To: motor design team
Subject: kick-off, DC gear motor with encoder

A brand that sells small wheeled robots online needs a wheel drive: a DC gear motor with an encoder and a plug-in lead. It expects 200,000 a year. Its robots travel by parcel and are assembled by hobbyists, so a motor that arrives loose, dead or with a torn lead comes back at our expense. This is a cheap product and cost matters greatly.

Ratings
- 12 V from the robot's reversing driver; reduction 21.3:1, which its software assumes; about 280 rpm free.
- 0.05 N m continuous at about 3.5 W input; 0.2 N m at stall.
- The gearing must stand 0.39 N m either way, when a wheel jams or is pushed, and 20 N sideways at the middle of the shaft's flat.
- Two-channel encoder, at least 800 counts per output turn, running on 3.3 to 5 V.

Fit
- 4 mm D-shaft, 3.5 mm over an 8 mm long flat, ending 12.5 mm from the mounting face.
- Pilot 2.5 mm high for a 7 H7 hole, and two M3 threads 17 mm apart. The customer's screws enter up to 6 mm.
- The body goes into a 28 mm round cup centred on the shaft, at most 65 mm deep behind the mounting face. Through a slot in the cup, the connector with its plug in may reach 20 mm from the axis.
- Six-way JST PH connector; lead at least 180 mm long with bare tinned ends.
- At most 105 g.

Use is indoors, on dry but dusty floors. The motor must still work after a 1 m drop in its carton.

Our shop and regular suppliers cover machining, gear cutting, presswork, casting, forging, plastics and rubber, powder metal, extrusion, heat treatment, plating, winding and electronics.

# The design

**What the wheel asks of the drive**

1. **Load cases.** The motor makes 0.2 N m at the output, but a jammed or pushed wheel brings 0.39 N m, so that sizes the teeth. The 20 N side load acts 8.5 mm ahead of the mounting face and, together with the tooth force, sizes the output bearings.

2. **Motor type.** The robot supplies 12 V through a reversing driver. A brushed motor runs straight from that; a brushless one needs its own commutating electronics, which a cheap product can't carry.

**Getting 21.3:1 into a 28 mm cup**

3. **Four spur meshes on two pins.** The teeth are 12:22, 10:22, 10:22 and 10:24, which gives 21.296:1. The train starts and ends on the centre line. Both pins stand 6.8 mm from it, and a 22-tooth wheel reaches 6.8 + 4.66 = 11.46 mm, inside a housing bore of 11.7 mm radius.
   - Three meshes need about 2.8:1 each. At module 0.4 a 10:28 pair has its centres 7.6 mm apart and reaches 13.46 mm; with 0.8 mm walls the body is 28.5 mm across and misses the cup. A finer module would fit, but with thinner teeth.
   - A planetary train is also coaxial, but adds ring gears, carriers and several planets per stage.

4. **Teeth.** At 0.39 N m the last mesh carries 390 / 4.8 = 81 N. Over 2.8 mm of face at module 0.4, with a form factor of about 0.3, that is 81 / (2.8 × 0.4 × 0.3) = 240 MPa. This rules out moulded plastic. The gears are case-hardened 16MnCr5. Earlier wheels carry less and are 1.3, 1.3 and 1.6 mm wide.

5. **Gear making.** Each compound gear has a pinion hard against a larger wheel, where a hob can't run out. Metal injection moulding forms both in one piece and allows a full round root. The gate lies in the bore, which is then reamed, so no tooth carries a gate mark. The motor pinion stands alone, so it is hobbed from 42CrMo4. The first two compound gears are the same piece.

6. **Stacking.** A brass spacer lifts the second gear 0.4 mm over the motor pinion. The third gear's long pinion passes through an opening in the housing's web to the output wheel. At the worst end float the wheels stay at least 0.3 mm apart.

**Holding the output shaft**

7. **Two bushes.** The front bush is 5.4 mm long and the tail bush 1.7 mm, with centres 7.05 mm apart. The 20 N load puts 20 × 8.7 / 7.05 = 25 N on the tail. Running the shaft in the front plate alone would leave the wheel overhung. The front bush's 6.99 mm outside is also the customer's pilot, so one piece sets both fits.

8. **Wheel on shaft.** The hard wheel is pressed on a soft knurl up to a shoulder, and is trapped between the bush flanges with 0.1 mm at each side.

9. **Bodies.** Front plate, housing and adapter are zinc die castings, which give bosses and pockets almost free at this volume. Front plate and housing are turned for their bush seats. Two M2 × 14 screws clamp all three. The 2.02 mm hardened pins are pressed 0.02 mm tight into the front plate and slip into the adapter.

**A motor that doesn't rattle apart**

10. **Field.** Two ferrite arcs lie in a drawn steel can of 0.8 mm wall. Glue needs cleaning and curing time. Instead, two lances in the can stop the magnets' edges, a hairpin spring wedges them against these, and dents and the brush holder stop them endwise.

11. **Rotor.** Three slots mean only three coils to wind. Thirty 0.5 mm sheets make a 15 mm core with a 0.35 mm air gap. Each coil has 245 turns and 18 Ω; in delta the terminals see 18 parallel to 36 = 12 Ω, so 1 A at stall. The shaft runs in oil-filled sintered bushes.

12. **Torque at the wheel.** An estimated 14 mN m at motor stall × 21.3 × 0.67 efficiency = 0.2 N m. A quarter of that is the continuous rating. It draws about 0.29 A, or 3.5 W.

13. **Brush gear.** Bronze leaves press carbon brushes on a three-part commutator. Brush holder and commutator hub are glass-filled PPS, which melts at 280 °C, above the 250 °C of soldering.

**Counting turns in dust**

14. **Encoder.** An optical disc would need a cover against dust; a magnet with Hall latches doesn't. On the rotor, 11 pole pairs give 11 × 4 × 21.3 = 937 counts per output turn. Nine pairs give 767, too few. Ten give 852, but latches 90° apart would then sit 2.5 pairs apart and lose quadrature; with 11 they sit 2.75 apart.

15. **Connector and lead.** The side-entry socket ends within the length of the rotor shaft. The lead plugs in, so it can be packed loose and replaced. In order from pin 1 the wires are white and red for the motor at the two ends, with blue supply, green and yellow signals and black ground between. The board's slots are soldered to the motor terminals, so no wires run between motor and board.

**Making**

- Castings: zinc; seats turned, pin holes reamed, threads tapped.
- Bushes: sintered bronze, pressed in over a sizing pin.
- Can and cover: DC01, blanked, drawn and plated.
- Core: stamped and interlocked in the die.
- Holder, hub, insulators and sensor stands: injection moulded.
- Bought: magnets, brushes, varistor, winding wire, encoder disc, latches, connector, screws and label.

**Assembly, slowest gear first**

1. Build the commutator, press core, insulators and commutator on the shaft, wind, and solder on the varistor.
2. Fit bush, magnets and spring in the can, then rotor, brush holder and cover; stake the rim.
3. Press on the pinion with the shaft's rear end backed. Solder on the board, glue on the disc and screw on the adapter.
4. Lay the front plate in a nest. Add bush, pins, output shaft, housing, the gears and the spacer.
5. Lower the motor on, running slowly so that its chamfered pinion finds the mesh. Drive the two long screws from below, with thread locker.

The gearbox opens with two screws. The staked motor isn't repairable.

**Check against the brief**

- 12 V, 21.3:1: met, 21.296:1.
- 280 rpm free: 6,000 / 21.3 = 282 rpm by estimate; to be tested.
- 0.05 N m at 3.5 W and 0.2 N m at stall: estimated; to be tested, with winding temperature.
- 0.39 N m either way with 20 N sideways: to be tested. Teeth see about 240 MPa. If both loads line up, the tail bush carries 82 N on 2 × 1.7 mm, or 24 MPa, and is the weakest bearing. Catalogues allow some sintered bronzes only about 20 MPa at rest, so before release the grade's limit must be shown to be higher, or the bush made longer or of solid bronze.
- Encoder: 937 counts against 800, met. Operation on 3.3 to 5 V is to be tested.
- Shaft, pilot and M3 threads: met. The shaft is 3.97 mm, 3.49 mm over its 8 mm flat, and ends 12.5 mm out; the pilot is 6.99 × 2.5 mm; the threads are 17 mm apart, and a screw 6 mm deep stops 0.8 mm short of the web.
- Cup: met, 25 mm across in 28 and 58 mm deep in 65. With its plug in, the connector reaches 18.1 mm of the 20 allowed.
- JST PH connector: met. Lead: met, about 205 mm against 180.
- Mass: met, 92 g against 105.
- Dust: to be tested. The encoder is open, and the gearbox has no seals; if dust stops either, they need a cap and a shaft seal.
- 1 m drop: to be tested. The board hangs on two soldered terminals, whose load in the drop has to be worked out together with the carton's padding.
- Cost: not costed. Pieces, tools and assembly have to be priced at 200,000 a year.

Trade-offs I accept:
- The motor's M3 screws hold in only 3.4 threads, so they may be tightened to 0.35 N m at most.
- Gear bores are reamed before hardening and not honed after, so some distortion stays.
- The can is lanced after plating, so the lances' edges are bare steel.
- There is no brake.

Still open: the robot must supply the fuse and cut the current at stall, when the motor takes 12 W. The buyer has to be asked for both, and we must work out how long the winding bears it.

design.py (build123d, millimetres) builds the pieces and their assembly, and ends with product, the parts list, where each made piece names the folder of its shop programs. Its other words: bodies: what moves as one, the first standing still; joins: how the copies of a body hold; joints: a tree, each at 0 in the pose drawn; flexible: thin and springy; couples: gears, screws, belts and cables; springs: their two ends; cables: drawn only; order: each copy with the way it comes from, and how far; show: about six seconds of the product at work; stands: false if it is held, hung or bolted down; mounted: what a wall, door or bench holds; set: formed after fitting; beside: lies by the product; part_of: the larger machine; in_place: wound, tied or threaded where it sits; yearly: how many are made in a year; spec: the ratings, loads, sizes and flows of such a product; drives: what moves each axis; tools: tool points with their payload. Part 1 of 2:

FILE: design.py
"""25 mm spur gear motor, 12 V, 21.3:1, with a two-channel Hall encoder and its six-wire lead."""
from math import acos, asin, atan2, cos, degrees, pi, radians, sin, tan

from build123d import *


# Levels (_Z) are measured along the axis from the motor's face toward the output; the socket looks along +y.
ROLL = 42
END_PLAY, ROTOR_PLAY = 0.1, 0.3  # at each face of the gear stack; behind the rotor
LEAD_IN = 0.3
PUNCH_LAND = 0.15

# Can
CAN_D, CAN_L, CAN_T, CAN_EDGE_R = 24.4, 30.8, 0.8, 1.2
CAN_BORE = CAN_D - 2 * CAN_T
BAND_L, BAND_STEP = 2.4, 0.05  # the sized band at the mouth
SEAT_D, SEAT_GRIP, SEAT_LEAD = 23.3, 0.02, 0.12  # the sizing punch leaves a step in the mouth: the rear cover's seat
BOSS_D, BOSS_H, BOSS_ROOT_R = 6.4, 1.5, 0.25
BOSS_BORE = BOSS_D - 2 * CAN_T
MOTOR_HOLES, COLLAR_D, COLLAR_L = 17, 4.1, 1.7  # 370 motor face: two M3 in drawn collars, 3.4 threads; tighten to 0.35 N m only
LANCE_ROOT, LANCE_EDGE, LANCE_BEND = 2.3, 4.7, 20
LANCE_FRONT_Z, LANCE_KNEE_Z, LANCE_TIP_Z = -9, -14.2, -17.8
DENT_ANGLE, DENT_Z, DENT_L, DENT_W, DENT_DEPTH = 43, -2.5, 1.2, 3.6, 0.6
KEY_NOTCH_W, KEY_NOTCH_L, KEY_FLARE_W = 2.8, 2.8, 4.6
STAKE_ANGLE, STAKE_W, STAKE_L, STAKE_DEPTH = 55, 1.4, 0.6, 0.35

# Rear cover, brush holder and brush gear
COVER_Z = -CAN_L + STAKE_L
COVER_D, HOLDER_D, KEY_W, KEY_R = SEAT_D + SEAT_GRIP, CAN_BORE - 0.1, KEY_NOTCH_W - 0.1, CAN_D / 2 - 0.1
COVER_BOSS_H = 1.5 + STAKE_L  # 1.5 beyond the rim
HOLDER_Z = COVER_Z + CAN_T
HOLDER_WALL, HOLDER_HOLE, HOLDER_DRAFT = 1, 7, 1  # a sleeve through the hole spreads the brushes for assembly
KEY_H = KEY_NOTCH_L - STAKE_L - CAN_T
POST_W, POST_T, POST_OUT, POST_IN = 6.5, 2.1, 1.8, 1.5
POST_RELIEF_W, POST_RELIEF = 4.5, 0.6  # each post ends in two feet, clear of the solder pad
WINDOW_GAP = 0.1
TERMINAL_SPAN, TERMINAL_W, TERMINAL_T, TERMINAL_OUT = 18.1, 2.1, 0.3, 4.2
TERMINAL_HEAD_W, TERMINAL_HEAD_H, TERMINAL_EYE, TERMINAL_GRIP = 3.9, 2.8, 0.9, 0.04
TERMINAL_Z = HOLDER_Z + POST_IN
TERMINAL_STEM = TERMINAL_Z + CAN_L + TERMINAL_OUT
LEAF_T, LEAF_H, LEAF_BEND_R, LEAF_Y, LEAF_TIP, LEAF_FREE = 0.12, 2.6, 0.8, 4.6, 1.8, 8
LEAF_X = (TERMINAL_SPAN - TERMINAL_T) / 2
BRUSH_W, BRUSH_H, TENON_W, TENON_H, TENON_L, TENON_LEAD = 1.6, 2, 1.2, 1.2, 1.1, 0.15
JAW_W, JAW_L, JAW_ANGLE, JAW_BEND_R, JAW_SLIT = 1, 0.65, 70, 0.25, 0.12
JAW_GRIP = 0.14  # two leaning jaws give as the tenon enters, and their tips spring on it with 2 to 3 N each
JAW_ROOT = (TENON_W - JAW_GRIP) / 2 + (JAW_BEND_R + LEAF_T) * sin(radians(JAW_ANGLE)) + JAW_L * cos(radians(JAW_ANGLE))
LEAF_WINDOW_H = JAW_W + 2 * JAW_SLIT
BRUSH_Z = TERMINAL_Z + LEAF_H / 2

# Field
MAGNET_T, MAGNET_L, MAGNET_ARC = 2.5, 19, 133
MAGNET_Z = DENT_Z - DENT_L / 2 - MAGNET_L
HOLDER_H = MAGNET_Z - HOLDER_Z - 0.4  # the holder's wall stops the magnets' rear ends
SPRING_WIRE, SPRING_BOW_R, SPRING_LEG, SPRING_SPLAY, SPRING_TIP, SPRING_FREE = 0.8, 3.15, 10, 5, 2, 10
SPRING_TIP_X = SPRING_BOW_R + SPRING_LEG * sin(radians(SPRING_SPLAY))
SPRING_TIP_Y = SPRING_LEG * cos(radians(SPRING_SPLAY)) + SPRING_TIP
SPRING_X, SPRING_Z = -10.2, MAGNET_Z + 2

# Rotor
SHAFT_D, SHAFT_REAR_Z, SHAFT_FRONT_Z = 2, -41, 4.5
RUNNING_BORE, GLUED_BORE, MOULDED_BORE = SHAFT_D + 0.03, SHAFT_D + 0.03, SHAFT_D - 0.04
PINION_BORE = HUB_BORE = SHAFT_D - 0.02  # reamed H7, and tight on the h6 shaft over both bands
CORE_SEAT_D, CORE_BORE = 2.1, 2.05  # the punched bore passes over the journal and bites on a straight knurl
BUSH_L, BUSH_GRIP, MOTOR_FLANGE_D, MOTOR_FLANGE_T = 2.2, 0.04, 6.6, 0.4  # the flanges stop the bushes and take the rotor's thrust
WASHER_D, WASHER_T, WASHER_HOLE = 4.4, 0.3, 2.1
CORE_D, LAMINATION_T, LAMINATIONS, SLOTS, CORE_Z = 17.1, 0.5, 30, 3, -20
CORE_L = LAMINATIONS * LAMINATION_T
YOKE_R, TOOTH_W, SHOE_R, SLOT_MOUTH, SLOT_CORNER_R = 2.6, 2.6, 7.4, 1.6, 0.4
PEG_D, PEG_H, PEG_R = 1, 0.25, 7  # half-sheared pegs lock the laminations into a stack in the die
INSULATOR_T, INSULATOR_LAP, SLEEVE_D, GUARD_H, GUARD_W = 0.6, 0.15, 3.6, 1.4, 6
SKIRT_R, SKIRT_H, LUG_W, LUG_H, KEY_GAP = 3.25, 1, 0.8, 0.8, 0.1  # skirts and lugs time the commutator to the core
FRONT_WASHER_Z = -CAN_T - MOTOR_FLANGE_T - WASHER_T
FRONT_SLEEVE_L = FRONT_WASHER_Z - CORE_Z - CORE_L
COIL_IN, COIL_OUT, COIL_BUILD, COIL_TAPER = 3, 6.6, 1.5, 1.2
COIL_TURNS, COIL_WIRE, COIL_LEAD_Y = 245, 0.112, 2.2  # the 12 V winding, in IEC 60317 wire
COMMUTATOR_D, SEGMENT_T, SEGMENT_L, SEGMENT_ARC, SEGMENT_LEAD = 4.4, 0.3, 4.9, 110, 0.12
TOE_L, TOE_GAP = 0.4, 1.9  # a toe on each side of the riser goes into a groove of the hub
RISER_W, RISER_R, RISER_BEND_R, RISER_Z = 1.3, 6.3, 0.25, -23.3
RISER_KNEE = SEGMENT_T + RISER_BEND_R
NECK_R, NECK_L, NECK_W = 5.5, 0.6, 0.7  # the wire is hooked round this neck, outside the varistor
HUB_D = COMMUTATOR_D - 2 * SEGMENT_T
HUB_FLANGE_D, HUB_FLANGE_T, HUB_RIB_R, HUB_MOUTH = 5.7, 1, 4.4, 2.3
STACK_GAP = 0.3  # the hub is pressed to a gauge length from the front sleeve, so the stack's scatter goes here and not into the end play
REAR_WASHER_Z = HOLDER_Z + MOTOR_FLANGE_T + ROTOR_PLAY
HUB_TAIL = RISER_Z - REAR_WASHER_Z - WASHER_T
RING_D, RING_T, RING_GRIP, RING_LEAD = 6, 1, 0.03, 0.2
RING_Z = RISER_Z - RISER_KNEE - RING_T
VARISTOR_D, VARISTOR_BORE, VARISTOR_T = 9.4, 6.6, 0.8
VARISTOR_Z = RISER_Z - SEGMENT_T - VARISTOR_T

# Gears: 12:22, 10:22, 10:22, 10:24
MODULE, PRESSURE_ANGLE, SHIFT, BACKLASH = 0.4, 20, 0.35, 0.03  # backlash of each gear; pinions +SHIFT, wheels -SHIFT
MOTOR_TEETH, WHEEL_TEETH, PINION_TEETH, OUTPUT_TEETH = 12, 22, 10, 24
MOTOR_PINION_L, SHORT_WHEEL_L, SHORT_GEAR_L, TALL_WHEEL_L, OUTPUT_WHEEL_L = 2.5, 1.3, 3.8, 1.6, 2.8
GEAR_1_Z, GEAR_2_Z, OUTPUT_WHEEL_Z = 3, 4.9, 10.7  # at the worst end float the wheels stay 0.3 from each other and from the web
GEAR_3_Z = GEAR_1_Z + SHORT_GEAR_L + END_PLAY
TALL_GEAR_L, TOPPING = 6.7, 0.04  # ten-tooth pinions are topped, to leave a land that bears case hardening
TOOTH_LEAD = 0.4
PIN_D, PIN_L, PIN_Z, PIN_SEAT, GEAR_BORE, GEAR_MOUTH = 2.02, 15.4, 0.3, 2, 2.07, 2.35
PIN_R = MODULE * (MOTOR_TEETH + WHEEL_TEETH) / 2
PIN_SPAN = MODULE * (PINION_TEETH + WHEEL_TEETH) / 2
PIN_A_ANGLE = 34  # from the mounting hole between the pins
PIN_B_ANGLE = PIN_A_ANGLE - 2 * degrees(asin(PIN_SPAN / 2 / PIN_R))
SPACER_D, SPACER_BORE = 3, 2.1

# Gearbox bodies
GEARBOX_D, ADAPTER_L, HOUSING_L, FRONT_L = 25, 4.3, 8.7, 4
FRONT_Z = ADAPTER_L + HOUSING_L
FACE_Z = FRONT_Z + FRONT_L
ADAPTER_REAR_D, SEAM, REAR_BLEND_R, FRONT_CHAMFER = 24.8, 0.1, 0.6, 0.2
HOUSING_BORE, SPIGOT_L, POCKET_D, CAST_DRAFT, SPIGOT_DRAFT, CAST_FILLET = 23.4, 1.2, 21.4, 3, 1.5, 0.4
SPIGOT_D = HOUSING_BORE - 0.04
ADAPTER_FLOOR, PILOT_BORE, RELIEF_FROM, RELIEF_TO = 2.2, 6.5, -56, 62
MOTOR_SCREW_ANGLE, MOTOR_SCREW_SEAT, MOTOR_SCREW_POCKET, MOTOR_SCREW_L = 124, 1.2, 5.9, 3
SPIGOT_GAPS = [(RELIEF_FROM - 16, RELIEF_TO), (MOTOR_SCREW_ANGLE - 16, MOTOR_SCREW_ANGLE + 16)]
PIN_BOSS_D, PIN_MOUTH, TIE_BOSS_D = 3.4, 2.4, 4.4
TIE_SPAN, TIE_L, TIE_RECESS_D, TIE_RECESS, TIE_SEAT_D = 17, 14, 4.6, 1.9, 6.4  # two M2 tie screws
M2_CLEAR, M3_CLEAR = 2.4, 3.4
WEB_Z = GEAR_2_Z + SHORT_GEAR_L + 2 * END_PLAY
WEB_T, WEB_OPENING, WEB_PIN_HOLE = 1.3, 5.7, 2.2
FRONT_FLOOR, FRONT_PAD, MOUNT_PAD_D, PIN_PILOT_D, PIN_PILOT_L = 2.3, 1, 5.4, 1.8, 0.5
MOUNT_SPAN, MOUNT_BOSS_D, MOUNT_BOSS_H = 17, 7, 2.5  # 25GA mounting face: two M3 at 17, pilot 7 x 2.5
OUTPUT_BUSH_D, BUSH_FLANGE_D, BUSH_FLANGE_T = MOUNT_BOSS_D - 0.01, 8.4, 0.6  # the bush is the pilot, and slips into a 7 H7 hole
TAIL_BUSH_D, TAIL_FLANGE_D, TAIL_FLANGE_T, TAIL_GRIP = 4.8, 6, 0.4, 0.04

# Output shaft: 4 mm D-shaft, 3.5 over the flat
OUTPUT_D, OUTPUT_OUT, OVER_FLAT, FLAT_L = 4, 12.5, 3.5, 8
FIT = 0.03  # running clearance, taken on the shaft. Bushes are pressed in over a sizing pin
OUTPUT_GRIP = 0.06  # of the sintered output bush in the front plate
OUTPUT_SEAT_D = OUTPUT_BUSH_D - OUTPUT_GRIP
WHEEL_BORE, KNURL_GRIP = 3, 0.05  # the soft crests of a straight knurl give in the hard wheel
WHEEL_HUB_D, WHEEL_HUB_L, OUTPUT_CHAMFER, TAIL_D, TAIL_L = 5.6, 0.5, 0.2, 2, 2
WHEEL_SEAT_L = OUTPUT_WHEEL_L + WHEEL_HUB_L
OUTPUT_Z = OUTPUT_WHEEL_Z - TAIL_L
OUTPUT_L = FACE_Z + OUTPUT_OUT - OUTPUT_Z

# Encoder
BOARD_D, BOARD_T, BOARD_HOLE = 24.2, 1.6, 7
BOARD_Z = HOLDER_Z - POST_OUT
SLOT_L, SLOT_W, LEAD_HOLE, LEAD_OUT = 2.7, 0.8, 0.75, 0.3  # leads are cropped 0.7 clear of the cover
SOLDER_L, SOLDER_W, SOLDER_H = 3.7, 1.9, 1.9
DISC_D, DISC_T, DISC_Z, DISC_HOLE, DISC_HOLES, DISC_HOLE_DEPTH, DISC_ANGLE = 13.4, 5, -39.7, 0.9, 4.7, 1.5, -20
DISC_HUB_D, DISC_HUB_L = 6, 1.6
HALL_R, HALL_SPREAD, HALL_W, HALL_T, HALL_H, HALL_PITCH, HALL_LEAD = 8.3, 90, 4, 1.5, 3, 1.27, 0.4  # TO-92S package
STAND_W, STAND_T, STAND_H, STAND_SLOT_W, STAND_SLOT_T = 4.3, 1.9, 2.2, 3.1, 0.7
WAYS, PITCH, SOCKET_Y = 6, 2, 8.4  # JST PH, S6B-PH-K and PHR-6
SOCKET_W, SOCKET_H, SOCKET_BACK, SOCKET_MOUTH, SOCKET_EAR, SOCKET_WALL = 13.9, 4.8, 0.25, 6.25, 1.6, 0.6
SOCKET_DEPTH, SOCKET_WINDOW, SOCKET_PIN, SOCKET_PIN_H, SOCKET_PIN_L = 4.7, 8.2, 0.5, 3.1, 5
PLUG_W, PLUG_L, PLUG_H, PLUG_FLANGE_W, PLUG_FLANGE_L, PLUG_NOSE = 12.2, 6.85, 3.9, 13.8, 1.6, 1.7
PLUG_KEY_W, PLUG_KEY_H = 0.8, 0.6  # two ribs run in the socket's window and make up the PHR-6's 4.5
PLUG_BEVEL, PLUG_FIN_W, PLUG_FIN_L, PLUG_GROOVE, PLUG_GROOVE_L = 0.7, 0.5, 0.4, 0.4, 1.2
LATCH_W, LATCH_L, LATCH_SLIT, LATCH_SUNK = 1.2, 2.7, 0.15, 0.25
CONTACT_W, CONTACT_H, CONTACT_L, CONTACT_SUNK = 1.4, 2.2, 5.4, 0.8
LABEL_L, LABEL_W, LABEL_T, LABEL_CORNER_R, LABEL_Z, LABEL_ANGLE = 15, 20, 0.08, 2, -15, 170

PLUG_AT, WIRE_D, CORE_WIRE_D, STRIPPED = (-49.8, -23, PLUG_KEY_H), 1.3, 0.5, 3
TAPE_AT, TAPE_W, TAPE_T = (-14, -23, 0), 12, 0.05
TAPE_ROUNDS = [  # the outermost wires under each edge of the tape
    [(0.3, 0.75), (2.8, 3.5), (1.3, 5.3), (-1, 6.1), (-2.6, 5.4), (-3.2, 4), (-3.9, 0.75)],
    [(3.8, 0.75), (2.3, 5), (-0.2, 5.9), (-2.2, 6.1), (-3, 4.8), (-2.9, 3.2), (-0.8, 0.75)]]
WIRE_COLOURS = {"white": "#e4e5ec", "blue": "#1f2f70", "green": "#17604f", "yellow": "#ecd01e", "black": "#202026", "red": "#dc2a38"}
WIRE_WAYS = {
    "white": [(-41.8, -19.2, 2.4), (-34.8, -21.3, 2.9), (-25.9, -21.8, 3.1), (-13.4, -20.4, 3.6), (-3.6, -20.9, 4.8), (6.5, -22.4, 4.2), (20.4, -24.8, 3),
        (31, -27.4, 2.8), (40, -27.4, 2.1), (45.5, -24.3, 1.9), (46.6, -19.6, 2.2), (43.9, -14.8, 2), (36.1, -13.4, 2.1), (24.8, -15.2, 2.9),
        (14.5, -18.6, 2), (-1.3, -23.5, 0.8), (-13.5, -26.8, 0.8), (-25.9, -29.4, 1), (-36.7, -32.2, 0.7), (-47.4, -35, 0.7)],
    "blue": [(-43.1, -20.6, 2.2), (-36.7, -21.6, 1.6), (-26.4, -22.9, 2), (-15.5, -23.2, 3.2), (-4.5, -23, 3.6), (9, -24.3, 3.5), (22.4, -26.2, 4),
        (31.9, -26.8, 4.7), (40.5, -24.8, 5.2), (44.7, -19.9, 5), (43.7, -14.8, 4.6), (37.7, -12, 4.6), (28.5, -12.4, 4.4), (19.3, -14.4, 3.1),
        (6.1, -18.2, 1.7), (-6.6, -21.9, 1.6), (-20.6, -25.7, 2.2), (-32.4, -28, 2.4), (-43.7, -30.4, 2.4), (-55.2, -33.5, 2.2)],
    "green": [(-43.4, -22.1, 1.9), (-34.5, -23.3, 1.6), (-21.7, -25.2, 3.6), (-11.1, -25.9, 3.9), (-1.7, -25.9, 3.4), (10.7, -26.8, 2.1), (24.4, -28.2, 0.8),
        (34.5, -28.4, 0.8), (41, -26.2, 0.7), (43.2, -21.7, 0.7), (41, -16.5, 0.7), (35.1, -13.5, 0.7), (27.3, -14.1, 0.7), (15.9, -16.6, 0.7),
        (-1.7, -21.6, 0.7), (-20.1, -26.6, 0.7), (-34.2, -29.9, 0.8), (-47.3, -33, 1.1), (-54.5, -34.8, 1.2)],
    "yellow": [(-41.2, -23.3, 3.6), (-32.3, -23.4, 4.8), (-21.7, -23.7, 5.8), (-12.6, -24.1, 6.1), (-2.1, -25.2, 6), (9.9, -27.1, 5.2), (23.4, -28.4, 4.2),
        (35.1, -27.5, 3.9), (42.6, -25.1, 3.4), (45, -20.5, 3.4), (43, -16, 3.5), (37.7, -13, 3.4), (29.1, -12.2, 3), (19.7, -13.3, 1.5),
        (10.8, -15.9, 0.8), (-4.6, -19.9, 0.7), (-21.1, -24.9, 0.7), (-34, -28.3, 0.9), (-45.4, -31.1, 0.8), (-54.3, -33.4, 0.7)],
    "black": [(-41.2, -24.1, 2.4), (-33.6, -23.5, 3.2), (-24.5, -22.6, 4.3), (-14.9, -21.7, 5), (-4.4, -22.8, 5.8), (5.6, -24.6, 5.6), (17.6, -26.7, 5.4),
        (29.3, -28, 5.4), (39.4, -27.8, 5.6), (45.3, -25.2, 5.8), (47.1, -21, 6), (44.6, -17.2, 6.2), (38.1, -14.7, 5.8), (28.9, -14.3, 5),
        (18.7, -15.9, 4.2), (8.1, -18, 3.2), (-0.8, -19.6, 2.8), (-13.8, -22.1, 2), (-24.8, -24.2, 0.9), (-34.2, -26, 0.7), (-45, -28.7, 0.7),
        (-53.6, -31.4, 0.7)],
    "red": [(-41.2, -25.6, 3.2), (-32.3, -24.9, 4.2), (-22.9, -24.9, 5), (-12.4, -25.6, 5.3), (-2.7, -25.9, 4.9), (9.9, -27.2, 3.7), (24.7, -27.7, 2.1),
        (36.2, -26.3, 0.9), (42.7, -24.1, 2.1), (46.2, -18.9, 0.8), (44.3, -13.8, 0.9), (38.3, -11.7, 1.3), (27.6, -13.4, 2), (16.6, -16.4, 2.2),
        (4.6, -20.7, 2.5), (-7.3, -24.1, 2.1), (-19.4, -26.9, 2.2), (-29.8, -29.2, 2.4), (-40, -31.8, 2.4), (-49, -34.4, 2.3)],
}


def polar(r, angle):
    return r * cos(radians(angle)), r * sin(radians(angle))


PIN_A, PIN_B = polar(PIN_R, PIN_A_ANGLE), polar(PIN_R, PIN_B_ANGLE)
TIE_HOLES = [(0, TIE_SPAN / 2), (0, -TIE_SPAN / 2)]
MOUNT_HOLES = [(MOUNT_SPAN / 2, 0), (-MOUNT_SPAN / 2, 0)]
MOTOR_SCREWS = [polar(MOTOR_HOLES / 2, MOTOR_SCREW_ANGLE + a) for a in (0, 180)]
WAY_X = [(k - (WAYS - 1) / 2) * PITCH for k in range(WAYS)]
HALL_ANGLES = [270 - HALL_SPREAD / 2, 270 + HALL_SPREAD / 2]
UP = (Align.CENTER, Align.CENTER, Align.MIN)
DOWN = (Align.CENTER, Align.CENTER, Align.MAX)


def sector(r_in, r_out, start, end):
    """A piece of a ring, from one angle to another."""
    with BuildSketch() as sketch:
        with BuildLine():
            CenterArc((0, 0), r_out, start, end - start)
            CenterArc((0, 0), r_in, start, end - start)
            for angle in (start, end):
                Line(polar(r_in, angle), polar(r_out, angle))
        make_face()
    return sketch.sketch


def half_section(points, radii=()):
    """A half section of (r, z) points, to revolve about Z; radii: (index of a corner, its radius)."""
    with BuildSketch(Plane.XZ) as sketch:
        with BuildLine():
            Polyline(*points, close=True)
        make_face()
        for k, r in radii:
            fillet(sketch.vertices().sort_by_distance(points[k])[0], r)
    return sketch.sketch


def rim(part, z, d):
    """The round edges of that diameter about the axis, at that level."""
    return [e for e in part.edges().filter_by(GeomType.CIRCLE)
            if abs(e.arc_center.Z - z) < 1e-4 and abs(e.radius - d / 2) < 1e-3 and abs(e.arc_center.X) + abs(e.arc_center.Y) < 1e-3]


def tip_radius(teeth, shift):
    return MODULE * (teeth / 2 + 1 + shift)


def gear_outline(teeth, shift, topping=0, full_root=False):
    """Involute teeth with round roots; one tooth lies on +x. The wheels have a full root: one arc, tangent to both flanks"""
    alpha = radians(PRESSURE_ANGLE)
    base, tip = MODULE * teeth / 2 * cos(alpha), tip_radius(teeth, shift)
    foot, root, tip = tip - 2 * MODULE, tip - 2.25 * MODULE, tip - topping
    at_base = (pi / 2 + 2 * shift * tan(alpha) - BACKLASH / MODULE) / teeth + tan(alpha) - alpha
    if full_root:
        half_gap = pi / teeth - at_base
        foot = root * cos(half_gap) / (1 - sin(half_gap))

    def half_tooth(r):
        pressure = acos(min(base / r, 1))
        return degrees(at_base - tan(pressure) + pressure)

    radii = [foot + (tip - foot) * k / 6 for k in range(7)]
    step = 360 / teeth
    with BuildSketch() as sketch:
        with BuildLine():
            for middle in (k * step for k in range(teeth)):
                rising, falling = ([polar(r, middle + side * half_tooth(r)) for r in radii] for side in (-1, 1))
                Spline(*rising)
                ThreePointArc(rising[-1], polar(tip, middle), falling[-1])
                Spline(*falling)
                ThreePointArc(falling[0], polar(root, middle + step / 2), polar(foot, middle + step - half_tooth(foot)))
        make_face()
    return sketch.sketch


def meshed(turn, driver, driver_teeth, driven, driven_teeth):
    """The turn of the driven gear at which its teeth mesh with the driver's."""
    line = degrees(atan2(driven[1] - driver[1], driven[0] - driver[0]))
    return line + 180 + (180 - (turn - line) * driver_teeth) / driven_teeth


# ---------------------------------------------------------------- gearbox

def drafted(d, depth, angle):
    """What a diameter comes to over that depth."""
    return d - 2 * depth * tan(radians(angle))


def spigot():
    """Cast to size; it stands on z = 0."""
    end = drafted(SPIGOT_D, SPIGOT_L, SPIGOT_DRAFT)
    with BuildPart() as part:
        Cone(SPIGOT_D / 2, end / 2, SPIGOT_L, align=UP)
        chamfer(rim(part, SPIGOT_L, end), LEAD_IN)
    return part.part


def make_adapter_plate():
    top = ADAPTER_L + SPIGOT_L
    with BuildPart() as plate:
        Cone(ADAPTER_REAR_D / 2, GEARBOX_D / 2, ADAPTER_L, align=UP)  # its outside stays as cast
        fillet(rim(plate, 0, ADAPTER_REAR_D), REAR_BLEND_R)
        chamfer(rim(plate, ADAPTER_L, GEARBOX_D), SEAM)
        with Locations((0, 0, ADAPTER_L)):
            add(spigot())
        # Pocket, with a boss for each tie screw
        with BuildSketch(Plane.XY.offset(top)) as pocket:
            Circle(POCKET_D / 2)
            with PolarLocations((TIE_SPAN + TIE_BOSS_D) / 2, 2, start_angle=90):
                SlotCenterToCenter(TIE_BOSS_D, TIE_BOSS_D, mode=Mode.SUBTRACT)
            fillet(pocket.vertices().filter_by(lambda v: abs(Vector(v).length - POCKET_D / 2) < 1e-3 and abs(v.Y) > 1), 0.6)
        extrude(amount=ADAPTER_FLOOR - top, taper=CAST_DRAFT, mode=Mode.SUBTRACT)
        fillet(plate.edges().filter_by_position(Axis.Z, ADAPTER_FLOOR - 0.01, ADAPTER_FLOOR + 0.01), CAST_FILLET)
        # The rim is relieved beside the gears, and the spigot is left out there and at the far motor screw
        relief = sector(PIN_R, HOUSING_BORE / 2, RELIEF_FROM, RELIEF_TO)
        extrude(Plane.XY.offset(ADAPTER_L) * relief, ADAPTER_FLOOR - ADAPTER_L, taper=CAST_DRAFT, mode=Mode.SUBTRACT)
        for start, end in SPIGOT_GAPS:
            extrude(Plane.XY.offset(ADAPTER_L) * sector(PIN_R, GEARBOX_D / 2, start, end), SPIGOT_L, mode=Mode.SUBTRACT)
        with BuildSketch(Plane.XY.offset(ADAPTER_FLOOR)):
            with Locations(PIN_A):
                Circle(PIN_BOSS_D / 2)
        extrude(amount=GEAR_1_Z - END_PLAY - ADAPTER_FLOOR, taper=CAST_DRAFT)
        with BuildSketch(Plane.XY.offset(MOTOR_SCREW_SEAT)):
            with Locations(*MOTOR_SCREWS):
                Circle(MOTOR_SCREW_POCKET / 2)
        extrude(amount=top, taper=-CAST_DRAFT / 2, mode=Mode.SUBTRACT)
        with Locations(*MOTOR_SCREWS):
            Hole(M3_CLEAR / 2)
        with Locations(*[(x, y, top) for x, y in TIE_HOLES]):
            CounterSinkHole(1, 1.2, counter_sink_angle=90)  # M2
        with Locations((*PIN_A, GEAR_1_Z - END_PLAY), (*PIN_B, ADAPTER_FLOOR)):
            CounterSinkHole(GEAR_BORE / 2, PIN_MOUTH / 2, counter_sink_angle=90)
        Cone(PILOT_BORE / 2, drafted(PILOT_BORE, ADAPTER_FLOOR, -SPIGOT_DRAFT) / 2, ADAPTER_FLOOR, align=UP, mode=Mode.SUBTRACT)
        chamfer(rim(plate, 0, PILOT_BORE), LEAD_IN)
    return plate.part


def make_gear_housing():
    web = WEB_Z - ADAPTER_L
    room = HOUSING_L - web - WEB_T
    floor_d = drafted(HOUSING_BORE, room, SPIGOT_DRAFT)
    with BuildPart() as housing:
        Cylinder(GEARBOX_D / 2, HOUSING_L, align=UP)
        # The gears' room is bored; the front room and the holes in the web stay as cast
        Cylinder(HOUSING_BORE / 2, web, align=UP, mode=Mode.SUBTRACT)
        with Locations((0, 0, HOUSING_L)):
            Cone(floor_d / 2, HOUSING_BORE / 2, room, align=DOWN, mode=Mode.SUBTRACT)
        fillet(rim(housing, web + WEB_T, floor_d), CAST_FILLET)
        for z in (0, HOUSING_L):
            chamfer(rim(housing, z, GEARBOX_D), SEAM)
            chamfer(rim(housing, z, HOUSING_BORE), 2 * SEAM)
        Hole(TAIL_BUSH_D / 2)
        chamfer(rim(housing, web + WEB_T, TAIL_BUSH_D), 2 * SEAM)
        for places, d in (([PIN_A], WEB_OPENING), ([PIN_B], WEB_PIN_HOLE), (TIE_HOLES, M2_CLEAR)):  # the opening passes the tall gear's pinion
            with Locations(*[(x, y, web) for x, y in places]):
                Cone(d / 2, drafted(d, WEB_T, -CAST_DRAFT) / 2, WEB_T, align=UP, mode=Mode.SUBTRACT)
    return housing.part


def make_front_plate():
    floor = FRONT_L - FRONT_FLOOR
    pad, pin_end = floor - FRONT_PAD, PIN_Z + PIN_L - FRONT_Z
    with BuildPart() as plate:
        Cylinder(GEARBOX_D / 2, FRONT_L, align=UP)
        add(spigot(), rotation=(180, 0, 0))
        chamfer(rim(plate, FRONT_L, GEARBOX_D), FRONT_CHAMFER)
        chamfer(rim(plate, 0, GEARBOX_D), SEAM)
        with BuildSketch(Plane.XY.offset(-SPIGOT_L)):
            Circle(POCKET_D / 2)
        extrude(amount=floor + SPIGOT_L, taper=CAST_DRAFT, mode=Mode.SUBTRACT)
        fillet(plate.edges().filter_by_position(Axis.Z, floor - 0.01, floor + 0.01), CAST_FILLET)
        # Seats of the tie screws; pads for the pins and the mounting threads
        for places, d, level in ((TIE_HOLES, TIE_SEAT_D, 0), (MOUNT_HOLES, MOUNT_PAD_D, pad), ((PIN_A, PIN_B), PIN_BOSS_D, pad)):
            with BuildSketch(Plane.XY.offset(level)):
                with Locations(*places):
                    Circle(d / 2)
            extrude(amount=floor - level, taper=-CAST_DRAFT)
        with BuildSketch(Plane.XY.offset(FRONT_L)):
            with Locations(*TIE_HOLES):
                Circle(TIE_RECESS_D / 2)
        extrude(amount=-TIE_RECESS, taper=CAST_DRAFT, mode=Mode.SUBTRACT)
        with Locations(*TIE_HOLES):
            Hole(M2_CLEAR / 2)
        with Locations(*[(x, y, FRONT_L) for x, y in MOUNT_HOLES]):
            CounterSinkHole(1.5, 1.5 + LEAD_IN, counter_sink_angle=90)  # M3
        with Locations(*[Location((x, y, pad), (180, 0, 0)) for x, y in (PIN_A, PIN_B)]):
            CounterSinkHole(PIN_SEAT / 2, PIN_MOUTH / 2, pin_end - pad, counter_sink_angle=90)
            Cylinder(PIN_PILOT_D / 2, pin_end - pad + PIN_PILOT_L, align=DOWN, mode=Mode.SUBTRACT)
        Hole(OUTPUT_SEAT_D / 2)
        chamfer(rim(plate, floor, OUTPUT_SEAT_D), LEAD_IN)
    return plate.part


def pressed_edge(r, z, way):
    """The outer edge of a sintered end face, from the wall inward: a land for the punch, then a chamfer."""
    return [(r, z - way * PUNCH_LAND), (r - PUNCH_LAND, z - way * PUNCH_LAND), (r - 2 * PUNCH_LAND, z)]


def flanged_bush(bore, d, length, flange_d, flange_t):
    """The flange lies under z = 0, the body above it."""
    with BuildPart() as bush:
        revolve(half_section([(bore / 2, -flange_t), (flange_d / 2, -flange_t), (flange_d / 2, 0), (d / 2, 0),
                              *pressed_edge(d / 2, length, 1), (bore / 2, length)]), Axis.Z)
    return bush.part


def make_output_bush():
    return flanged_bush(OUTPUT_D, OUTPUT_BUSH_D, FRONT_FLOOR + MOUNT_BOSS_H, BUSH_FLANGE_D, BUSH_FLANGE_T)


def make_tail_bush():
    return flanged_bush(TAIL_D, TAIL_BUSH_D + TAIL_GRIP, WEB_T, TAIL_FLANGE_D, TAIL_FLANGE_T)


def plain_pin(d, length):
    with BuildPart() as pin:
        Cylinder(d / 2, length, align=UP)
        chamfer(pin.edges().filter_by(GeomType.CIRCLE), 0.2)
    return pin.part


def make_gear_pin():
    return plain_pin(PIN_D, PIN_L)


def make_spacer():
    with BuildPart() as spacer:
        Cylinder(SPACER_D / 2, GEAR_2_Z - ADAPTER_FLOOR, align=UP)
        Hole(SPACER_BORE / 2)
    return spacer.part


def compound_gear(wheel_l, length):
    """Wheel and pinion in one, greased for life. The bore is reamed before hardening instead of honed after it"""
    with BuildPart() as gear:
        extrude(gear_outline(WHEEL_TEETH, -SHIFT, full_root=True), wheel_l, dir=(0, 0, 1))
        extrude(Plane.XY.offset(wheel_l) * gear_outline(PINION_TEETH, SHIFT, TOPPING), length - wheel_l, dir=(0, 0, 1))
        Hole(GEAR_BORE / 2)
        chamfer(rim(gear, 0, GEAR_BORE) + rim(gear, length, GEAR_BORE), (GEAR_MOUTH - GEAR_BORE) / 2)
    return gear.part


def make_short_gear():
    return compound_gear(SHORT_WHEEL_L, SHORT_GEAR_L)


def make_tall_gear():
    return compound_gear(TALL_WHEEL_L, TALL_GEAR_L)


def make_motor_pinion():
    """Pressed on until the ram meets the shaft's end. Its teeth are chamfered where they slide into mesh."""
    tip = tip_radius(MOTOR_TEETH, SHIFT)
    with BuildPart() as pinion:
        extrude(gear_outline(MOTOR_TEETH, SHIFT), MOTOR_PINION_L, dir=(0, 0, 1))
        revolve(half_section([(tip - TOOTH_LEAD, MOTOR_PINION_L), (tip + TOOTH_LEAD, MOTOR_PINION_L), (tip + TOOTH_LEAD, MOTOR_PINION_L - 2 * TOOTH_LEAD)]),
                Axis.Z, mode=Mode.SUBTRACT)
        Hole(PINION_BORE / 2)
        chamfer(rim(pinion, 0, PINION_BORE), (GEAR_MOUTH - PINION_BORE) / 2)
    return pinion.part


def make_output_wheel():
    """Its hub stops on the shaft's shoulder and runs on the output bush; its back runs on the tail bush."""
    with BuildPart() as wheel:
        extrude(gear_outline(OUTPUT_TEETH, -SHIFT, full_root=True), OUTPUT_WHEEL_L, dir=(0, 0, 1))
        with BuildSketch(Plane.XY.offset(OUTPUT_WHEEL_L)):
            Circle(WHEEL_HUB_D / 2)
        extrude(amount=WHEEL_HUB_L, taper=CAST_DRAFT)
        Hole(WHEEL_BORE / 2)
        chamfer(rim(wheel, 0, WHEEL_BORE) + rim(wheel, WHEEL_SEAT_L, WHEEL_BORE), OUTPUT_CHAMFER)
    return wheel.part


def make_output_shaft():
    shoulder, seat = TAIL_L + WHEEL_SEAT_L, WHEEL_BORE + KNURL_GRIP
    with BuildPart() as shaft:
        for d, start, end in ((TAIL_D - FIT, 0, TAIL_L), (seat, TAIL_L, shoulder), (OUTPUT_D - FIT, shoulder, OUTPUT_L)):
            with Locations((0, 0, start)):
                Cylinder(d / 2, end - start, align=UP)
        chamfer(rim(shaft, 0, TAIL_D - FIT) + rim(shaft, TAIL_L, seat), OUTPUT_CHAMFER)
        chamfer(rim(shaft, OUTPUT_L, OUTPUT_D - FIT), LEAD_IN)
        with Locations((OVER_FLAT - OUTPUT_D / 2, 0, OUTPUT_L)):
            Box(OUTPUT_D, OUTPUT_D, FLAT_L, align=(Align.MIN, Align.CENTER, Align.MAX), mode=Mode.SUBTRACT)
    return shaft.part


def pan_screw(d, length, head_d, head_h):
    """ISO 7045, cross recess."""
    with BuildPart() as screw:
        Cylinder(head_d / 2, head_h, align=UP)
        fillet(rim(screw, head_h, head_d), head_h / 2)
        Cylinder(d / 2, length, align=DOWN)
        chamfer(rim(screw, -length, d), d / 8)
        for plane in (Plane.XZ, Plane.YZ):
            with BuildSketch(plane):
                Polygon((-d / 2, head_h), (-d / 6, head_h / 3), (d / 6, head_h / 3), (d / 2, head_h), align=None)
            extrude(amount=d / 9, both=True, mode=Mode.SUBTRACT)
    return screw.part


def make_tie_screw():
    return pan_screw(2, TIE_L, 4, 1.6)


def make_motor_screw():
    return pan_screw(3, MOTOR_SCREW_L, 5.6, 2.4)


# ---------------------------------------------------------------- motor, fixed parts

def can_shell():
    """The can as drawn, sized, pierced and tapped."""
    out, bore, seat, band = CAN_D / 2, CAN_BORE / 2, SEAT_D / 2, BAND_L - CAN_L
    with BuildPart() as can:
        revolve(half_section([(BOSS_BORE / 2, BOSS_H), (BOSS_D / 2, BOSS_H), (BOSS_D / 2, 0), (out, 0), (out, band), (out - BAND_STEP, band - BAND_STEP),
                              (out - BAND_STEP, -CAN_L), (seat + SEAT_LEAD, -CAN_L), (seat, LEAD_IN - CAN_L), (seat, HOLDER_Z), (bore, HOLDER_Z),
                              (bore, -CAN_T), (BOSS_BORE / 2, -CAN_T)],
                             [(2, BOSS_ROOT_R), (3, CAN_EDGE_R), (11, CAN_EDGE_R - CAN_T), (12, 2 * BOSS_ROOT_R)]), Axis.Z)
        with PolarLocations(MOTOR_HOLES / 2, 2):
            Cylinder(COLLAR_D / 2, COLLAR_L, align=DOWN)
            Hole(1.5, COLLAR_L)  # M3
        # Notches for the keys of holder and cover
        with BuildSketch(Plane.YZ):
            with Locations((0, -CAN_L)):
                Rectangle(KEY_NOTCH_W, KEY_NOTCH_L, align=(Align.CENTER, Align.MIN))
                Trapezoid(KEY_FLARE_W, (KEY_FLARE_W - KEY_NOTCH_W) / 2, 45, align=(Align.CENTER, Align.MIN))
        extrude(amount=CAN_D, both=True, mode=Mode.SUBTRACT)
    return can.part


def lance(side):
    """The piece of wall that one lance shears free on three sides."""
    with BuildPart() as tab:
        with BuildSketch(Plane.YZ):
            Polygon((side * LANCE_ROOT, LANCE_FRONT_Z), (side * LANCE_EDGE, LANCE_FRONT_Z), (side * LANCE_EDGE, LANCE_KNEE_Z),
                    (side * LANCE_ROOT, LANCE_TIP_Z), align=None)
        extrude(amount=CAN_D, dir=(1, 0, 0))
        Cylinder(CAN_D / 2, CAN_L, align=DOWN, mode=Mode.INTERSECT)
        Cylinder(CAN_BORE / 2, CAN_L, align=DOWN, mode=Mode.SUBTRACT)
    return tab.part


def dent(r):
    """What a round punch pushes in from the face at that radius, on +x."""
    with BuildSketch() as sketch:
        with BuildLine():
            arc = ThreePointArc((r, -DENT_W / 2), (r - DENT_DEPTH, 0), (r, DENT_W / 2))
            Line(arc @ 1, arc @ 0)
        make_face()
    return sketch.sketch


def open_can():
    """The can as it takes the magnets: lanced and dented, its rim not yet staked."""
    out, bore = CAN_D / 2, CAN_BORE / 2
    dents = [Rot(0, 0, a + side * DENT_ANGLE) for a in (0, 180) for side in (1, -1)]
    with BuildPart() as can:
        add(can_shell())
        # Two lances, bent in about their roots, stop the magnets' edges
        for side in (1, -1):
            root = Axis((*polar(out, side * degrees(asin(LANCE_ROOT / out))), 0), (0, 0, 1))
            add(lance(side), mode=Mode.SUBTRACT)
            add(lance(side).rotate(root, side * LANCE_BEND).translate((0, -side * BAND_STEP, 0)))
        # Four dents stop the magnets' ends
        for r, mode in ((bore, Mode.ADD), (out, Mode.SUBTRACT)):
            with BuildSketch(Plane.XY.offset(DENT_Z)):
                with Locations(*dents):
                    add(dent(r))
            extrude(amount=DENT_L / 2, both=True, mode=mode)
    return can.part


def make_can():
    with BuildPart() as can:
        add(open_can())
        # Four stakes in the rim clamp the rear cover on its seat
        for r, width, mode in ((SEAT_D / 2 - STAKE_DEPTH, STAKE_DEPTH + SEAT_LEAD, Mode.ADD), (CAN_D / 2 - STAKE_DEPTH, CAN_T, Mode.SUBTRACT)):
            with BuildSketch(Plane.XY.offset(-CAN_L)):
                with PolarLocations(r, 4, start_angle=STAKE_ANGLE):
                    Rectangle(width, STAKE_W, align=(Align.MIN, Align.CENTER))
            extrude(amount=STAKE_L, mode=mode)
    return can.part


def keyed_disc(d):
    """The outline of cover and holder: a disc with a key for each notch of the can."""
    with BuildSketch() as sketch:
        Rectangle(CAN_D, KEY_W)
        Circle(KEY_R, mode=Mode.INTERSECT)
        Circle(d / 2)
    return sketch.sketch


def make_rear_cover():
    with BuildPart() as cover:
        extrude(keyed_disc(COVER_D), CAN_T)
        Cylinder(BOSS_D / 2, COVER_BOSS_H, align=DOWN)
        Hole(BOSS_BORE / 2)
        fillet(rim(cover, 0, BOSS_D), BOSS_ROOT_R)
        fillet(rim(cover, CAN_T, BOSS_BORE), 2 * BOSS_ROOT_R)
        with BuildSketch():
            with PolarLocations(TERMINAL_SPAN / 2, 2):
                RectangleRounded(POST_T + 2 * WINDOW_GAP, POST_W + 2 * WINDOW_GAP, 0.5)
        extrude(amount=CAN_T, mode=Mode.SUBTRACT)
    return cover.part


def make_motor_bush():
    return flanged_bush(RUNNING_BORE, BOSS_BORE + BUSH_GRIP, BUSH_L, MOTOR_FLANGE_D, MOTOR_FLANGE_T)


def make_field_magnet():
    with BuildPart() as magnet:
        extrude(sector(CAN_BORE / 2 - MAGNET_T, CAN_BORE / 2, -MAGNET_ARC / 2, MAGNET_ARC / 2), MAGNET_L, dir=(0, 0, 1))
        chamfer(rim(magnet, 0, CAN_BORE - 2 * MAGNET_T), 2 * LEAD_IN)
    return magnet.part


def make_magnet_spring():
    """A hairpin: the bow is centred on the origin, the legs splay toward +y and end parallel."""
    root = Vector(polar(SPRING_BOW_R, -SPRING_SPLAY))
    along = Vector(polar(1, 90 - SPRING_SPLAY))
    with BuildPart() as spring:
        with BuildLine() as wire:
            CenterArc((0, 0), SPRING_BOW_R, 180 + SPRING_SPLAY, 180 - 2 * SPRING_SPLAY)
            leg = Line(root, root + along * SPRING_LEG)
            knee = JernArc(leg @ 1, along, SPRING_BOW_R, SPRING_SPLAY)
            tip = Line(knee @ 1, knee @ 1 + Vector(0, SPRING_TIP))
            mirror([leg, knee, tip], Plane.YZ)
        with BuildSketch(Plane(tip @ 1, z_dir=(0, 1, 0))):
            Circle(SPRING_WIRE / 2)
        sweep(path=wire.wire())
    return spring.part


def make_brush_holder():
    inner = HOLDER_D / 2 - HOLDER_WALL
    with BuildPart() as holder:
        extrude(keyed_disc(HOLDER_D), KEY_H)
        with BuildSketch():
            Circle(HOLDER_D / 2)
        extrude(amount=HOLDER_H, taper=HOLDER_DRAFT)
        with BuildSketch(Plane.XY.offset(HOLDER_WALL)):
            Circle(inner - 0.1)
        extrude(amount=HOLDER_H, taper=-HOLDER_DRAFT, mode=Mode.SUBTRACT)
        fillet(holder.edges().filter_by_position(Axis.Z, HOLDER_WALL - 0.01, HOLDER_WALL + 0.01), HOLDER_WALL / 2)
        Hole(HOLDER_HOLE / 2)
        # Posts carry the terminals through the cover, and the board rests on their feet
        with BuildSketch():
            with PolarLocations(TERMINAL_SPAN / 2, 2):
                RectangleRounded(POST_T, POST_W, 0.4)
        extrude(amount=-POST_OUT, taper=HOLDER_DRAFT)
        with BuildSketch(Plane.XY.offset(-POST_OUT)):
            Rectangle(CAN_D, POST_RELIEF_W)
        extrude(amount=POST_RELIEF, taper=CAST_DRAFT, mode=Mode.SUBTRACT)
        # Inside, a step and a back for each terminal's head
        for start, height in ((TERMINAL_SPAN / 2 - POST_T / 2, POST_IN), (TERMINAL_SPAN / 2 + TERMINAL_T / 2, POST_IN + TERMINAL_HEAD_H / 2)):
            with BuildSketch(Plane.XY.offset(HOLDER_WALL)):
                with PolarLocations(start, 2):
                    Rectangle(inner + 0.3 - start, TERMINAL_HEAD_W, align=(Align.MIN, Align.CENTER))
            extrude(amount=height - HOLDER_WALL)
        with PolarLocations(TERMINAL_SPAN / 2, 2):
            Box(TERMINAL_T, TERMINAL_W - TERMINAL_GRIP, 2 * HOLDER_H, mode=Mode.SUBTRACT)
    return holder.part


def make_terminal():
    """Flat in XY: the head above y = 0, the stem below."""
    with BuildPart() as terminal:
        with BuildSketch() as outline:
            Rectangle(TERMINAL_HEAD_W, TERMINAL_HEAD_H, align=(Align.CENTER, Align.MIN))
            Rectangle(TERMINAL_W, TERMINAL_STEM, align=(Align.CENTER, Align.MAX))
            rows = outline.vertices().group_by(Axis.Y)
            fillet(rows[0] + rows[-1], 0.4)
            with Locations((0, TERMINAL_W / 2 - TERMINAL_STEM)):
                Circle(TERMINAL_EYE / 2, mode=Mode.SUBTRACT)
        extrude(amount=TERMINAL_T)
    return terminal.part


def make_brush_leaf():
    """About the motor's axis: its foot lies on the terminal, its arm passes over the commutator."""
    with BuildPart() as leaf:
        with BuildSketch() as section:
            Polygon((LEAF_X, -TERMINAL_HEAD_W / 2), (LEAF_X, LEAF_Y + LEAF_T), (-LEAF_TIP, LEAF_Y + LEAF_T), (-LEAF_TIP, LEAF_Y),
                    (LEAF_X - LEAF_T, LEAF_Y), (LEAF_X - LEAF_T, -TERMINAL_HEAD_W / 2), align=None)
            fillet(section.vertices().sort_by_distance((LEAF_X, LEAF_Y + LEAF_T))[0], LEAF_BEND_R + LEAF_T)
            fillet(section.vertices().sort_by_distance((LEAF_X - LEAF_T, LEAF_Y))[0], LEAF_BEND_R)
        extrude(amount=LEAF_H / 2, both=True)
        # The window's metal is turned up into two jaws: a funnel for the tenon going in, and barbs against its coming out
        with Locations((0, LEAF_Y)):
            Box(2 * JAW_ROOT, 1, LEAF_WINDOW_H, mode=Mode.SUBTRACT)
        bend = sector(JAW_BEND_R, JAW_BEND_R + LEAF_T, 270, 270 + JAW_ANGLE)
        with BuildSketch():
            with Locations(Pos(JAW_ROOT, LEAF_Y + LEAF_T + JAW_BEND_R) * Rot(0, 0, -JAW_ANGLE)):
                add(bend)
                with Locations((0, -JAW_BEND_R)):
                    Rectangle(JAW_L, LEAF_T, align=Align.MAX)
            mirror(about=Plane.YZ)
        extrude(amount=JAW_W / 2, both=True)
    return leaf.part


def make_carbon_brush():
    with BuildPart() as brush:
        Box(BRUSH_W, LEAF_Y, BRUSH_H, align=(Align.CENTER, Align.MIN, Align.CENTER))
        Box(TENON_W, LEAF_Y + TENON_L, TENON_H, align=(Align.CENTER, Align.MIN, Align.CENTER))
        chamfer(brush.faces().sort_by(Axis.Y)[-1].edges(), TENON_LEAD)
        Hole(COMMUTATOR_D / 2)
    return brush.part


def make_label():
    """A plain film on the can, centred on +x."""
    half = degrees(LABEL_W / CAN_D)
    with BuildPart() as label:
        extrude(sector(CAN_D / 2, CAN_D / 2 + LABEL_T, -half, half), LABEL_L / 2, both=True)
        for side in (1, -1):
            normal = polar(1, side * degrees((LABEL_W - 2 * LABEL_CORNER_R) / CAN_D))
            with BuildSketch(Plane((0, 0, 0), x_dir=(0, 0, -side), z_dir=normal)):
                Rectangle(LABEL_L + 1, 2 * LABEL_CORNER_R, align=(Align.CENTER, Align.MIN))
                SlotOverall(LABEL_L, 2 * LABEL_CORNER_R, mode=Mode.SUBTRACT)
            extrude(amount=CAN_D, mode=Mode.SUBTRACT)
    return label.part


# ---------------------------------------------------------------- rotor

def make_rotor_shaft():
    with BuildPart() as shaft:
        add(plain_pin(SHAFT_D, SHAFT_FRONT_Z - SHAFT_REAR_Z))
        with Locations((0, 0, CORE_Z - SHAFT_REAR_Z)):
            Cylinder(CORE_SEAT_D / 2, CORE_L, align=UP)  # knurled
    return shaft.part


def core_outline(d, tooth_w, yoke_r, shoe_r):
    """Three teeth with their pole shoes; one tooth lies on +x."""
    with BuildSketch() as slots:
        Circle(shoe_r)
        Circle(yoke_r, mode=Mode.SUBTRACT)
        with PolarLocations(0, SLOTS):
            Rectangle(d, tooth_w, align=(Align.MIN, Align.CENTER), mode=Mode.SUBTRACT)
        fillet(slots.vertices().filter_by(lambda v: abs(v.Y) > 1e-3), SLOT_CORNER_R)
    with BuildSketch() as outline:
        Circle(d / 2)
        add(slots.sketch, mode=Mode.SUBTRACT)
        with PolarLocations(d / 2, SLOTS, start_angle=180 / SLOTS):
            Rectangle(d / 3, SLOT_MOUTH, mode=Mode.SUBTRACT)
    return outline.sketch


def core_sheet(pit):
    """One sheet of the core, with a pit of that depth under each tooth's end."""
    with BuildPart() as sheet:
        extrude(core_outline(CORE_D, TOOTH_W, YOKE_R, SHOE_R), LAMINATION_T, dir=(0, 0, 1))
        Hole(CORE_BORE / 2)
        with PolarLocations(PEG_R, SLOTS):
            Cylinder(PEG_D / 2, pit, align=UP, mode=Mode.SUBTRACT)
    return sheet.part


def make_lamination():
    with BuildPart() as lamination:
        add(core_sheet(PEG_H))
        with BuildSketch(Plane.XY.offset(LAMINATION_T)):
            with PolarLocations(PEG_R, SLOTS):
                Circle(PEG_D / 2)
        extrude(amount=PEG_H)
    return lamination.part


def make_end_lamination():
    """Its pegs are punched right out, which parts one stack from the next."""
    return core_sheet(LAMINATION_T)

def core_insulator(sleeve_l):
    """An end plate that laps over the teeth's edges, with a guard on each shoe, a skirt in each slot and a sleeve on the shaft."""
    edge = CORE_D / 2 - INSULATOR_LAP
    with BuildPart() as insulator:
        extrude(core_outline(2 * edge, TOOTH_W + 2 * INSULATOR_LAP, YOKE_R + INSULATOR_LAP, SHOE_R - INSULATOR_LAP), INSULATOR_T, dir=(0, 0, 1))
        for middle in range(0, 360, 360 // SLOTS):
            half = degrees(GUARD_W / CORE_D)
            extrude(Plane.XY.offset(INSULATOR_T) * sector(SHOE_R, SHOE_R + 0.8, middle - half, middle + half), GUARD_H, dir=(0, 0, 1))
        with BuildSketch(Plane.XY.offset(-SKIRT_H)):
            Circle(SKIRT_R)
            add(core_outline(CORE_D, TOOTH_W + 2 * KEY_GAP, YOKE_R + KEY_GAP, SHOE_R), mode=Mode.SUBTRACT)
        extrude(amount=SKIRT_H + INSULATOR_T)
        with BuildSketch():
            Circle(SLEEVE_D / 2)
        extrude(amount=sleeve_l, taper=HOLDER_DRAFT)
        fillet(rim(insulator, INSULATOR_T, SLEEVE_D - 2 * INSULATOR_T * tan(radians(HOLDER_DRAFT))), INSULATOR_T / 2)
        Hole(MOULDED_BORE / 2)
    return insulator.part


def make_front_insulator():
    return core_insulator(FRONT_SLEEVE_L)


def make_rear_insulator():
    sleeve_l = CORE_Z - RISER_Z - HUB_FLANGE_T - STACK_GAP
    with BuildPart() as insulator:
        add(core_insulator(sleeve_l))
        # Notches for the lugs of the commutator hub
        with BuildSketch(Plane.XY.offset(sleeve_l)):
            with PolarLocations(0, SLOTS):
                Rectangle(SLEEVE_D, LUG_W + KEY_GAP, align=(Align.MIN, Align.CENTER))
        extrude(amount=-LUG_H - STACK_GAP, mode=Mode.SUBTRACT)
    return insulator.part


def make_coil():
    """The room that the turns fill round the tooth on +x; z = 0 is the core's middle."""
    w, h = TOOTH_W + 2 * INSULATOR_LAP, CORE_L + 2 * INSULATOR_T
    neck_z = RISER_Z - SEGMENT_T / 2 - CORE_Z - CORE_L / 2
    with BuildPart() as coil:
        with BuildSketch(Plane.YZ.offset(COIL_IN)):
            RectangleRounded(w + 2 * COIL_BUILD, h + 2 * COIL_BUILD, COIL_BUILD + 0.5)
        extrude(amount=COIL_OUT - COIL_IN)
        chamfer(coil.faces().sort_by(Axis.X)[-1].edges(), COIL_TAPER)
        fillet(coil.faces().sort_by(Axis.X)[0].edges(), 0.6)
        Box(CORE_D, w, h, mode=Mode.SUBTRACT)
        # Each end runs to the riser on its side and goes round the neck, beside the next coil's
        for side in (1, -1):
            outward = Vector(polar(1, side * 180 / SLOTS))
            neck = Plane(outward * (NECK_R + side * 0.6 * COIL_WIRE) + Vector(0, 0, neck_z), x_dir=Vector(0, 0, 1).cross(outward), z_dir=outward)
            with BuildSketch(neck):
                RectangleRounded(NECK_W + 2 * COIL_WIRE, SEGMENT_T + 2 * COIL_WIRE, COIL_WIRE)
                Rectangle(NECK_W, SEGMENT_T, mode=Mode.SUBTRACT)
            extrude(amount=COIL_WIRE / 2, both=True)
            start = neck.from_local_coords((-side * NECK_W / 4, (SEGMENT_T + COIL_WIRE) / 2 + 0.02))
            run = Vector((COIL_IN + COIL_OUT) / 2, side * COIL_LEAD_Y, -h / 2) - start
            with BuildSketch(Plane(start, z_dir=run)):
                Circle(COIL_WIRE / 2)
            extrude(amount=run.length)
    return coil.part


def make_commutator_hub(bore=HUB_BORE):
    """The flange stands on z = 0 and the barrel hangs below; lugs key it to the rear insulator and the risers to it."""
    with BuildPart() as hub:
        with BuildSketch():
            Circle(HUB_FLANGE_D / 2)
            with PolarLocations(0, SLOTS, start_angle=180 / SLOTS):
                Rectangle(HUB_RIB_R, RISER_W, align=(Align.MIN, Align.CENTER))  # backs the riser against the wire's pull
        extrude(amount=HUB_FLANGE_T)
        Cylinder(HUB_D / 2, HUB_TAIL, align=DOWN)
        # A collar, open at the risers, is the ring's stop; the groove inside it takes the segments' toes
        with BuildSketch():
            Circle(HUB_FLANGE_D / 2)
            Circle(COMMUTATOR_D / 2, mode=Mode.SUBTRACT)
            with PolarLocations(0, SLOTS, start_angle=180 / SLOTS):
                Rectangle(HUB_FLANGE_D, RISER_W + KEY_GAP, align=(Align.MIN, Align.CENTER), mode=Mode.SUBTRACT)
        extrude(amount=-RISER_KNEE)
        with BuildSketch():
            Circle(COMMUTATOR_D / 2)
            Circle(HUB_D / 2, mode=Mode.SUBTRACT)
            with PolarLocations(0, SLOTS, start_angle=180 / SLOTS):
                Rectangle(HUB_FLANGE_D, RISER_W + KEY_GAP, align=(Align.MIN, Align.CENTER), mode=Mode.SUBTRACT)
        extrude(amount=TOE_L + KEY_GAP, mode=Mode.SUBTRACT)
        with BuildSketch(Plane.XY.offset(HUB_FLANGE_T)):
            with PolarLocations(SLEEVE_D / 2 - KEY_GAP, SLOTS):
                Rectangle(1, LUG_W)
        extrude(amount=STACK_GAP + LUG_H)
        Hole(bore / 2)
        chamfer(rim(hub, -HUB_TAIL, HUB_D), 0.2)
        chamfer(rim(hub, HUB_FLANGE_T, bore), (HUB_MOUTH - bore) / 2)
    return hub.part


def make_segment():
    """A third of the commutator, centred on +x; its riser is bent outward under z = 0, between two toes."""
    inner, outer = HUB_D / 2, COMMUTATOR_D / 2
    ahead = (Align.MIN, Align.CENTER, Align.MIN)
    with BuildPart() as segment:
        extrude(Plane.XY.offset(-SEGMENT_L) * sector(inner, outer, -SEGMENT_ARC / 2, SEGMENT_ARC / 2), SEGMENT_L + TOE_L, dir=(0, 0, 1))
        chamfer(rim(segment, -SEGMENT_L, COMMUTATOR_D), SEGMENT_LEAD)  # coined, to lead the ring on
        with Locations((0, 0, -RISER_KNEE)):
            Box(COMMUTATOR_D, TOE_GAP, SEGMENT_L, align=ahead, mode=Mode.SUBTRACT)
        with BuildPart(mode=Mode.ADD):
            revolve(half_section([(inner, -2 * RISER_KNEE), (inner, 0), (RISER_R, 0), (RISER_R, -SEGMENT_T), (outer, -SEGMENT_T), (outer, -2 * RISER_KNEE)],
                                 [(1, RISER_KNEE), (4, RISER_BEND_R)]), Axis.Z)
            Box(CORE_D, RISER_W, CORE_D, align=(Align.MIN, Align.CENTER, Align.CENTER), mode=Mode.INTERSECT)
        with BuildSketch():
            with Locations((NECK_R, 0)):
                with GridLocations(0, NECK_W + RISER_W, 1, 2):
                    RectangleRounded(NECK_L, RISER_W, SEGMENT_T / 2)
        extrude(amount=-SEGMENT_T, mode=Mode.SUBTRACT)
    return segment.part


def plain_ring(d, bore, t):
    with BuildPart() as ring:
        Cylinder(d / 2, t, align=UP)
        Hole(bore / 2)
    return ring.part


def make_commutator_ring():
    bore = COMMUTATOR_D - RING_GRIP
    with BuildPart() as ring:
        add(plain_ring(RING_D, bore, RING_T))
        chamfer(rim(ring, RING_T, bore), RING_LEAD)
    return ring.part


def make_varistor():
    return plain_ring(VARISTOR_D, VARISTOR_BORE, VARISTOR_T)


def make_thrust_washer():
    return plain_ring(WASHER_D, WASHER_HOLE, WASHER_T)


# ---------------------------------------------------------------- encoder and lead

def make_magnet_disc():
    with BuildPart() as disc:
        Cylinder(DISC_D / 2, DISC_T, align=UP)
        fillet(disc.edges().filter_by(GeomType.CIRCLE), 0.2)
        Cylinder(DISC_HUB_D / 2, DISC_T + DISC_HUB_L, align=UP)
        Hole(GLUED_BORE / 2)
        chamfer(rim(disc, DISC_T + DISC_HUB_L, GLUED_BORE), LEAD_IN)
        with PolarLocations(DISC_HOLES / 2, 2):
            Cylinder(DISC_HOLE / 2, DISC_HOLE_DEPTH, align=UP, mode=Mode.SUBTRACT)
    return disc.part


def make_encoder_board():
    with BuildPart() as board:
        with BuildSketch():
            Circle(BOARD_D / 2)
            Circle(BOARD_HOLE / 2, mode=Mode.SUBTRACT)
            with PolarLocations(TERMINAL_SPAN / 2, 2):
                SlotOverall(SLOT_L, SLOT_W, rotation=90, mode=Mode.SUBTRACT)
            with Locations(*[(x, SOCKET_Y) for x in WAY_X]):
                Circle(LEAD_HOLE / 2, mode=Mode.SUBTRACT)
            with PolarLocations(HALL_R, 2, HALL_ANGLES[0], HALL_SPREAD, endpoint=True):
                with GridLocations(0, HALL_PITCH, 1, 3):
                    Circle(LEAD_HOLE / 2, mode=Mode.SUBTRACT)
        extrude(amount=BOARD_T)
    return board.part


def make_solder_joint():
    """The fillet round a motor terminal; z = 0 is the board's top."""
    with BuildPart() as joint:
        with BuildSketch():
            SlotOverall(SOLDER_L, SOLDER_W, rotation=90)
        with BuildSketch(Plane.XY.offset(SOLDER_H)):
            SlotOverall(SLOT_L - 0.2, SLOT_W - 0.2, rotation=90)
        loft()
        with BuildSketch():
            SlotOverall(SLOT_L, SLOT_W, rotation=90)
        extrude(amount=-BOARD_T)
        Box(TERMINAL_T, TERMINAL_W, 2 * TERMINAL_OUT, mode=Mode.SUBTRACT)
    return joint.part
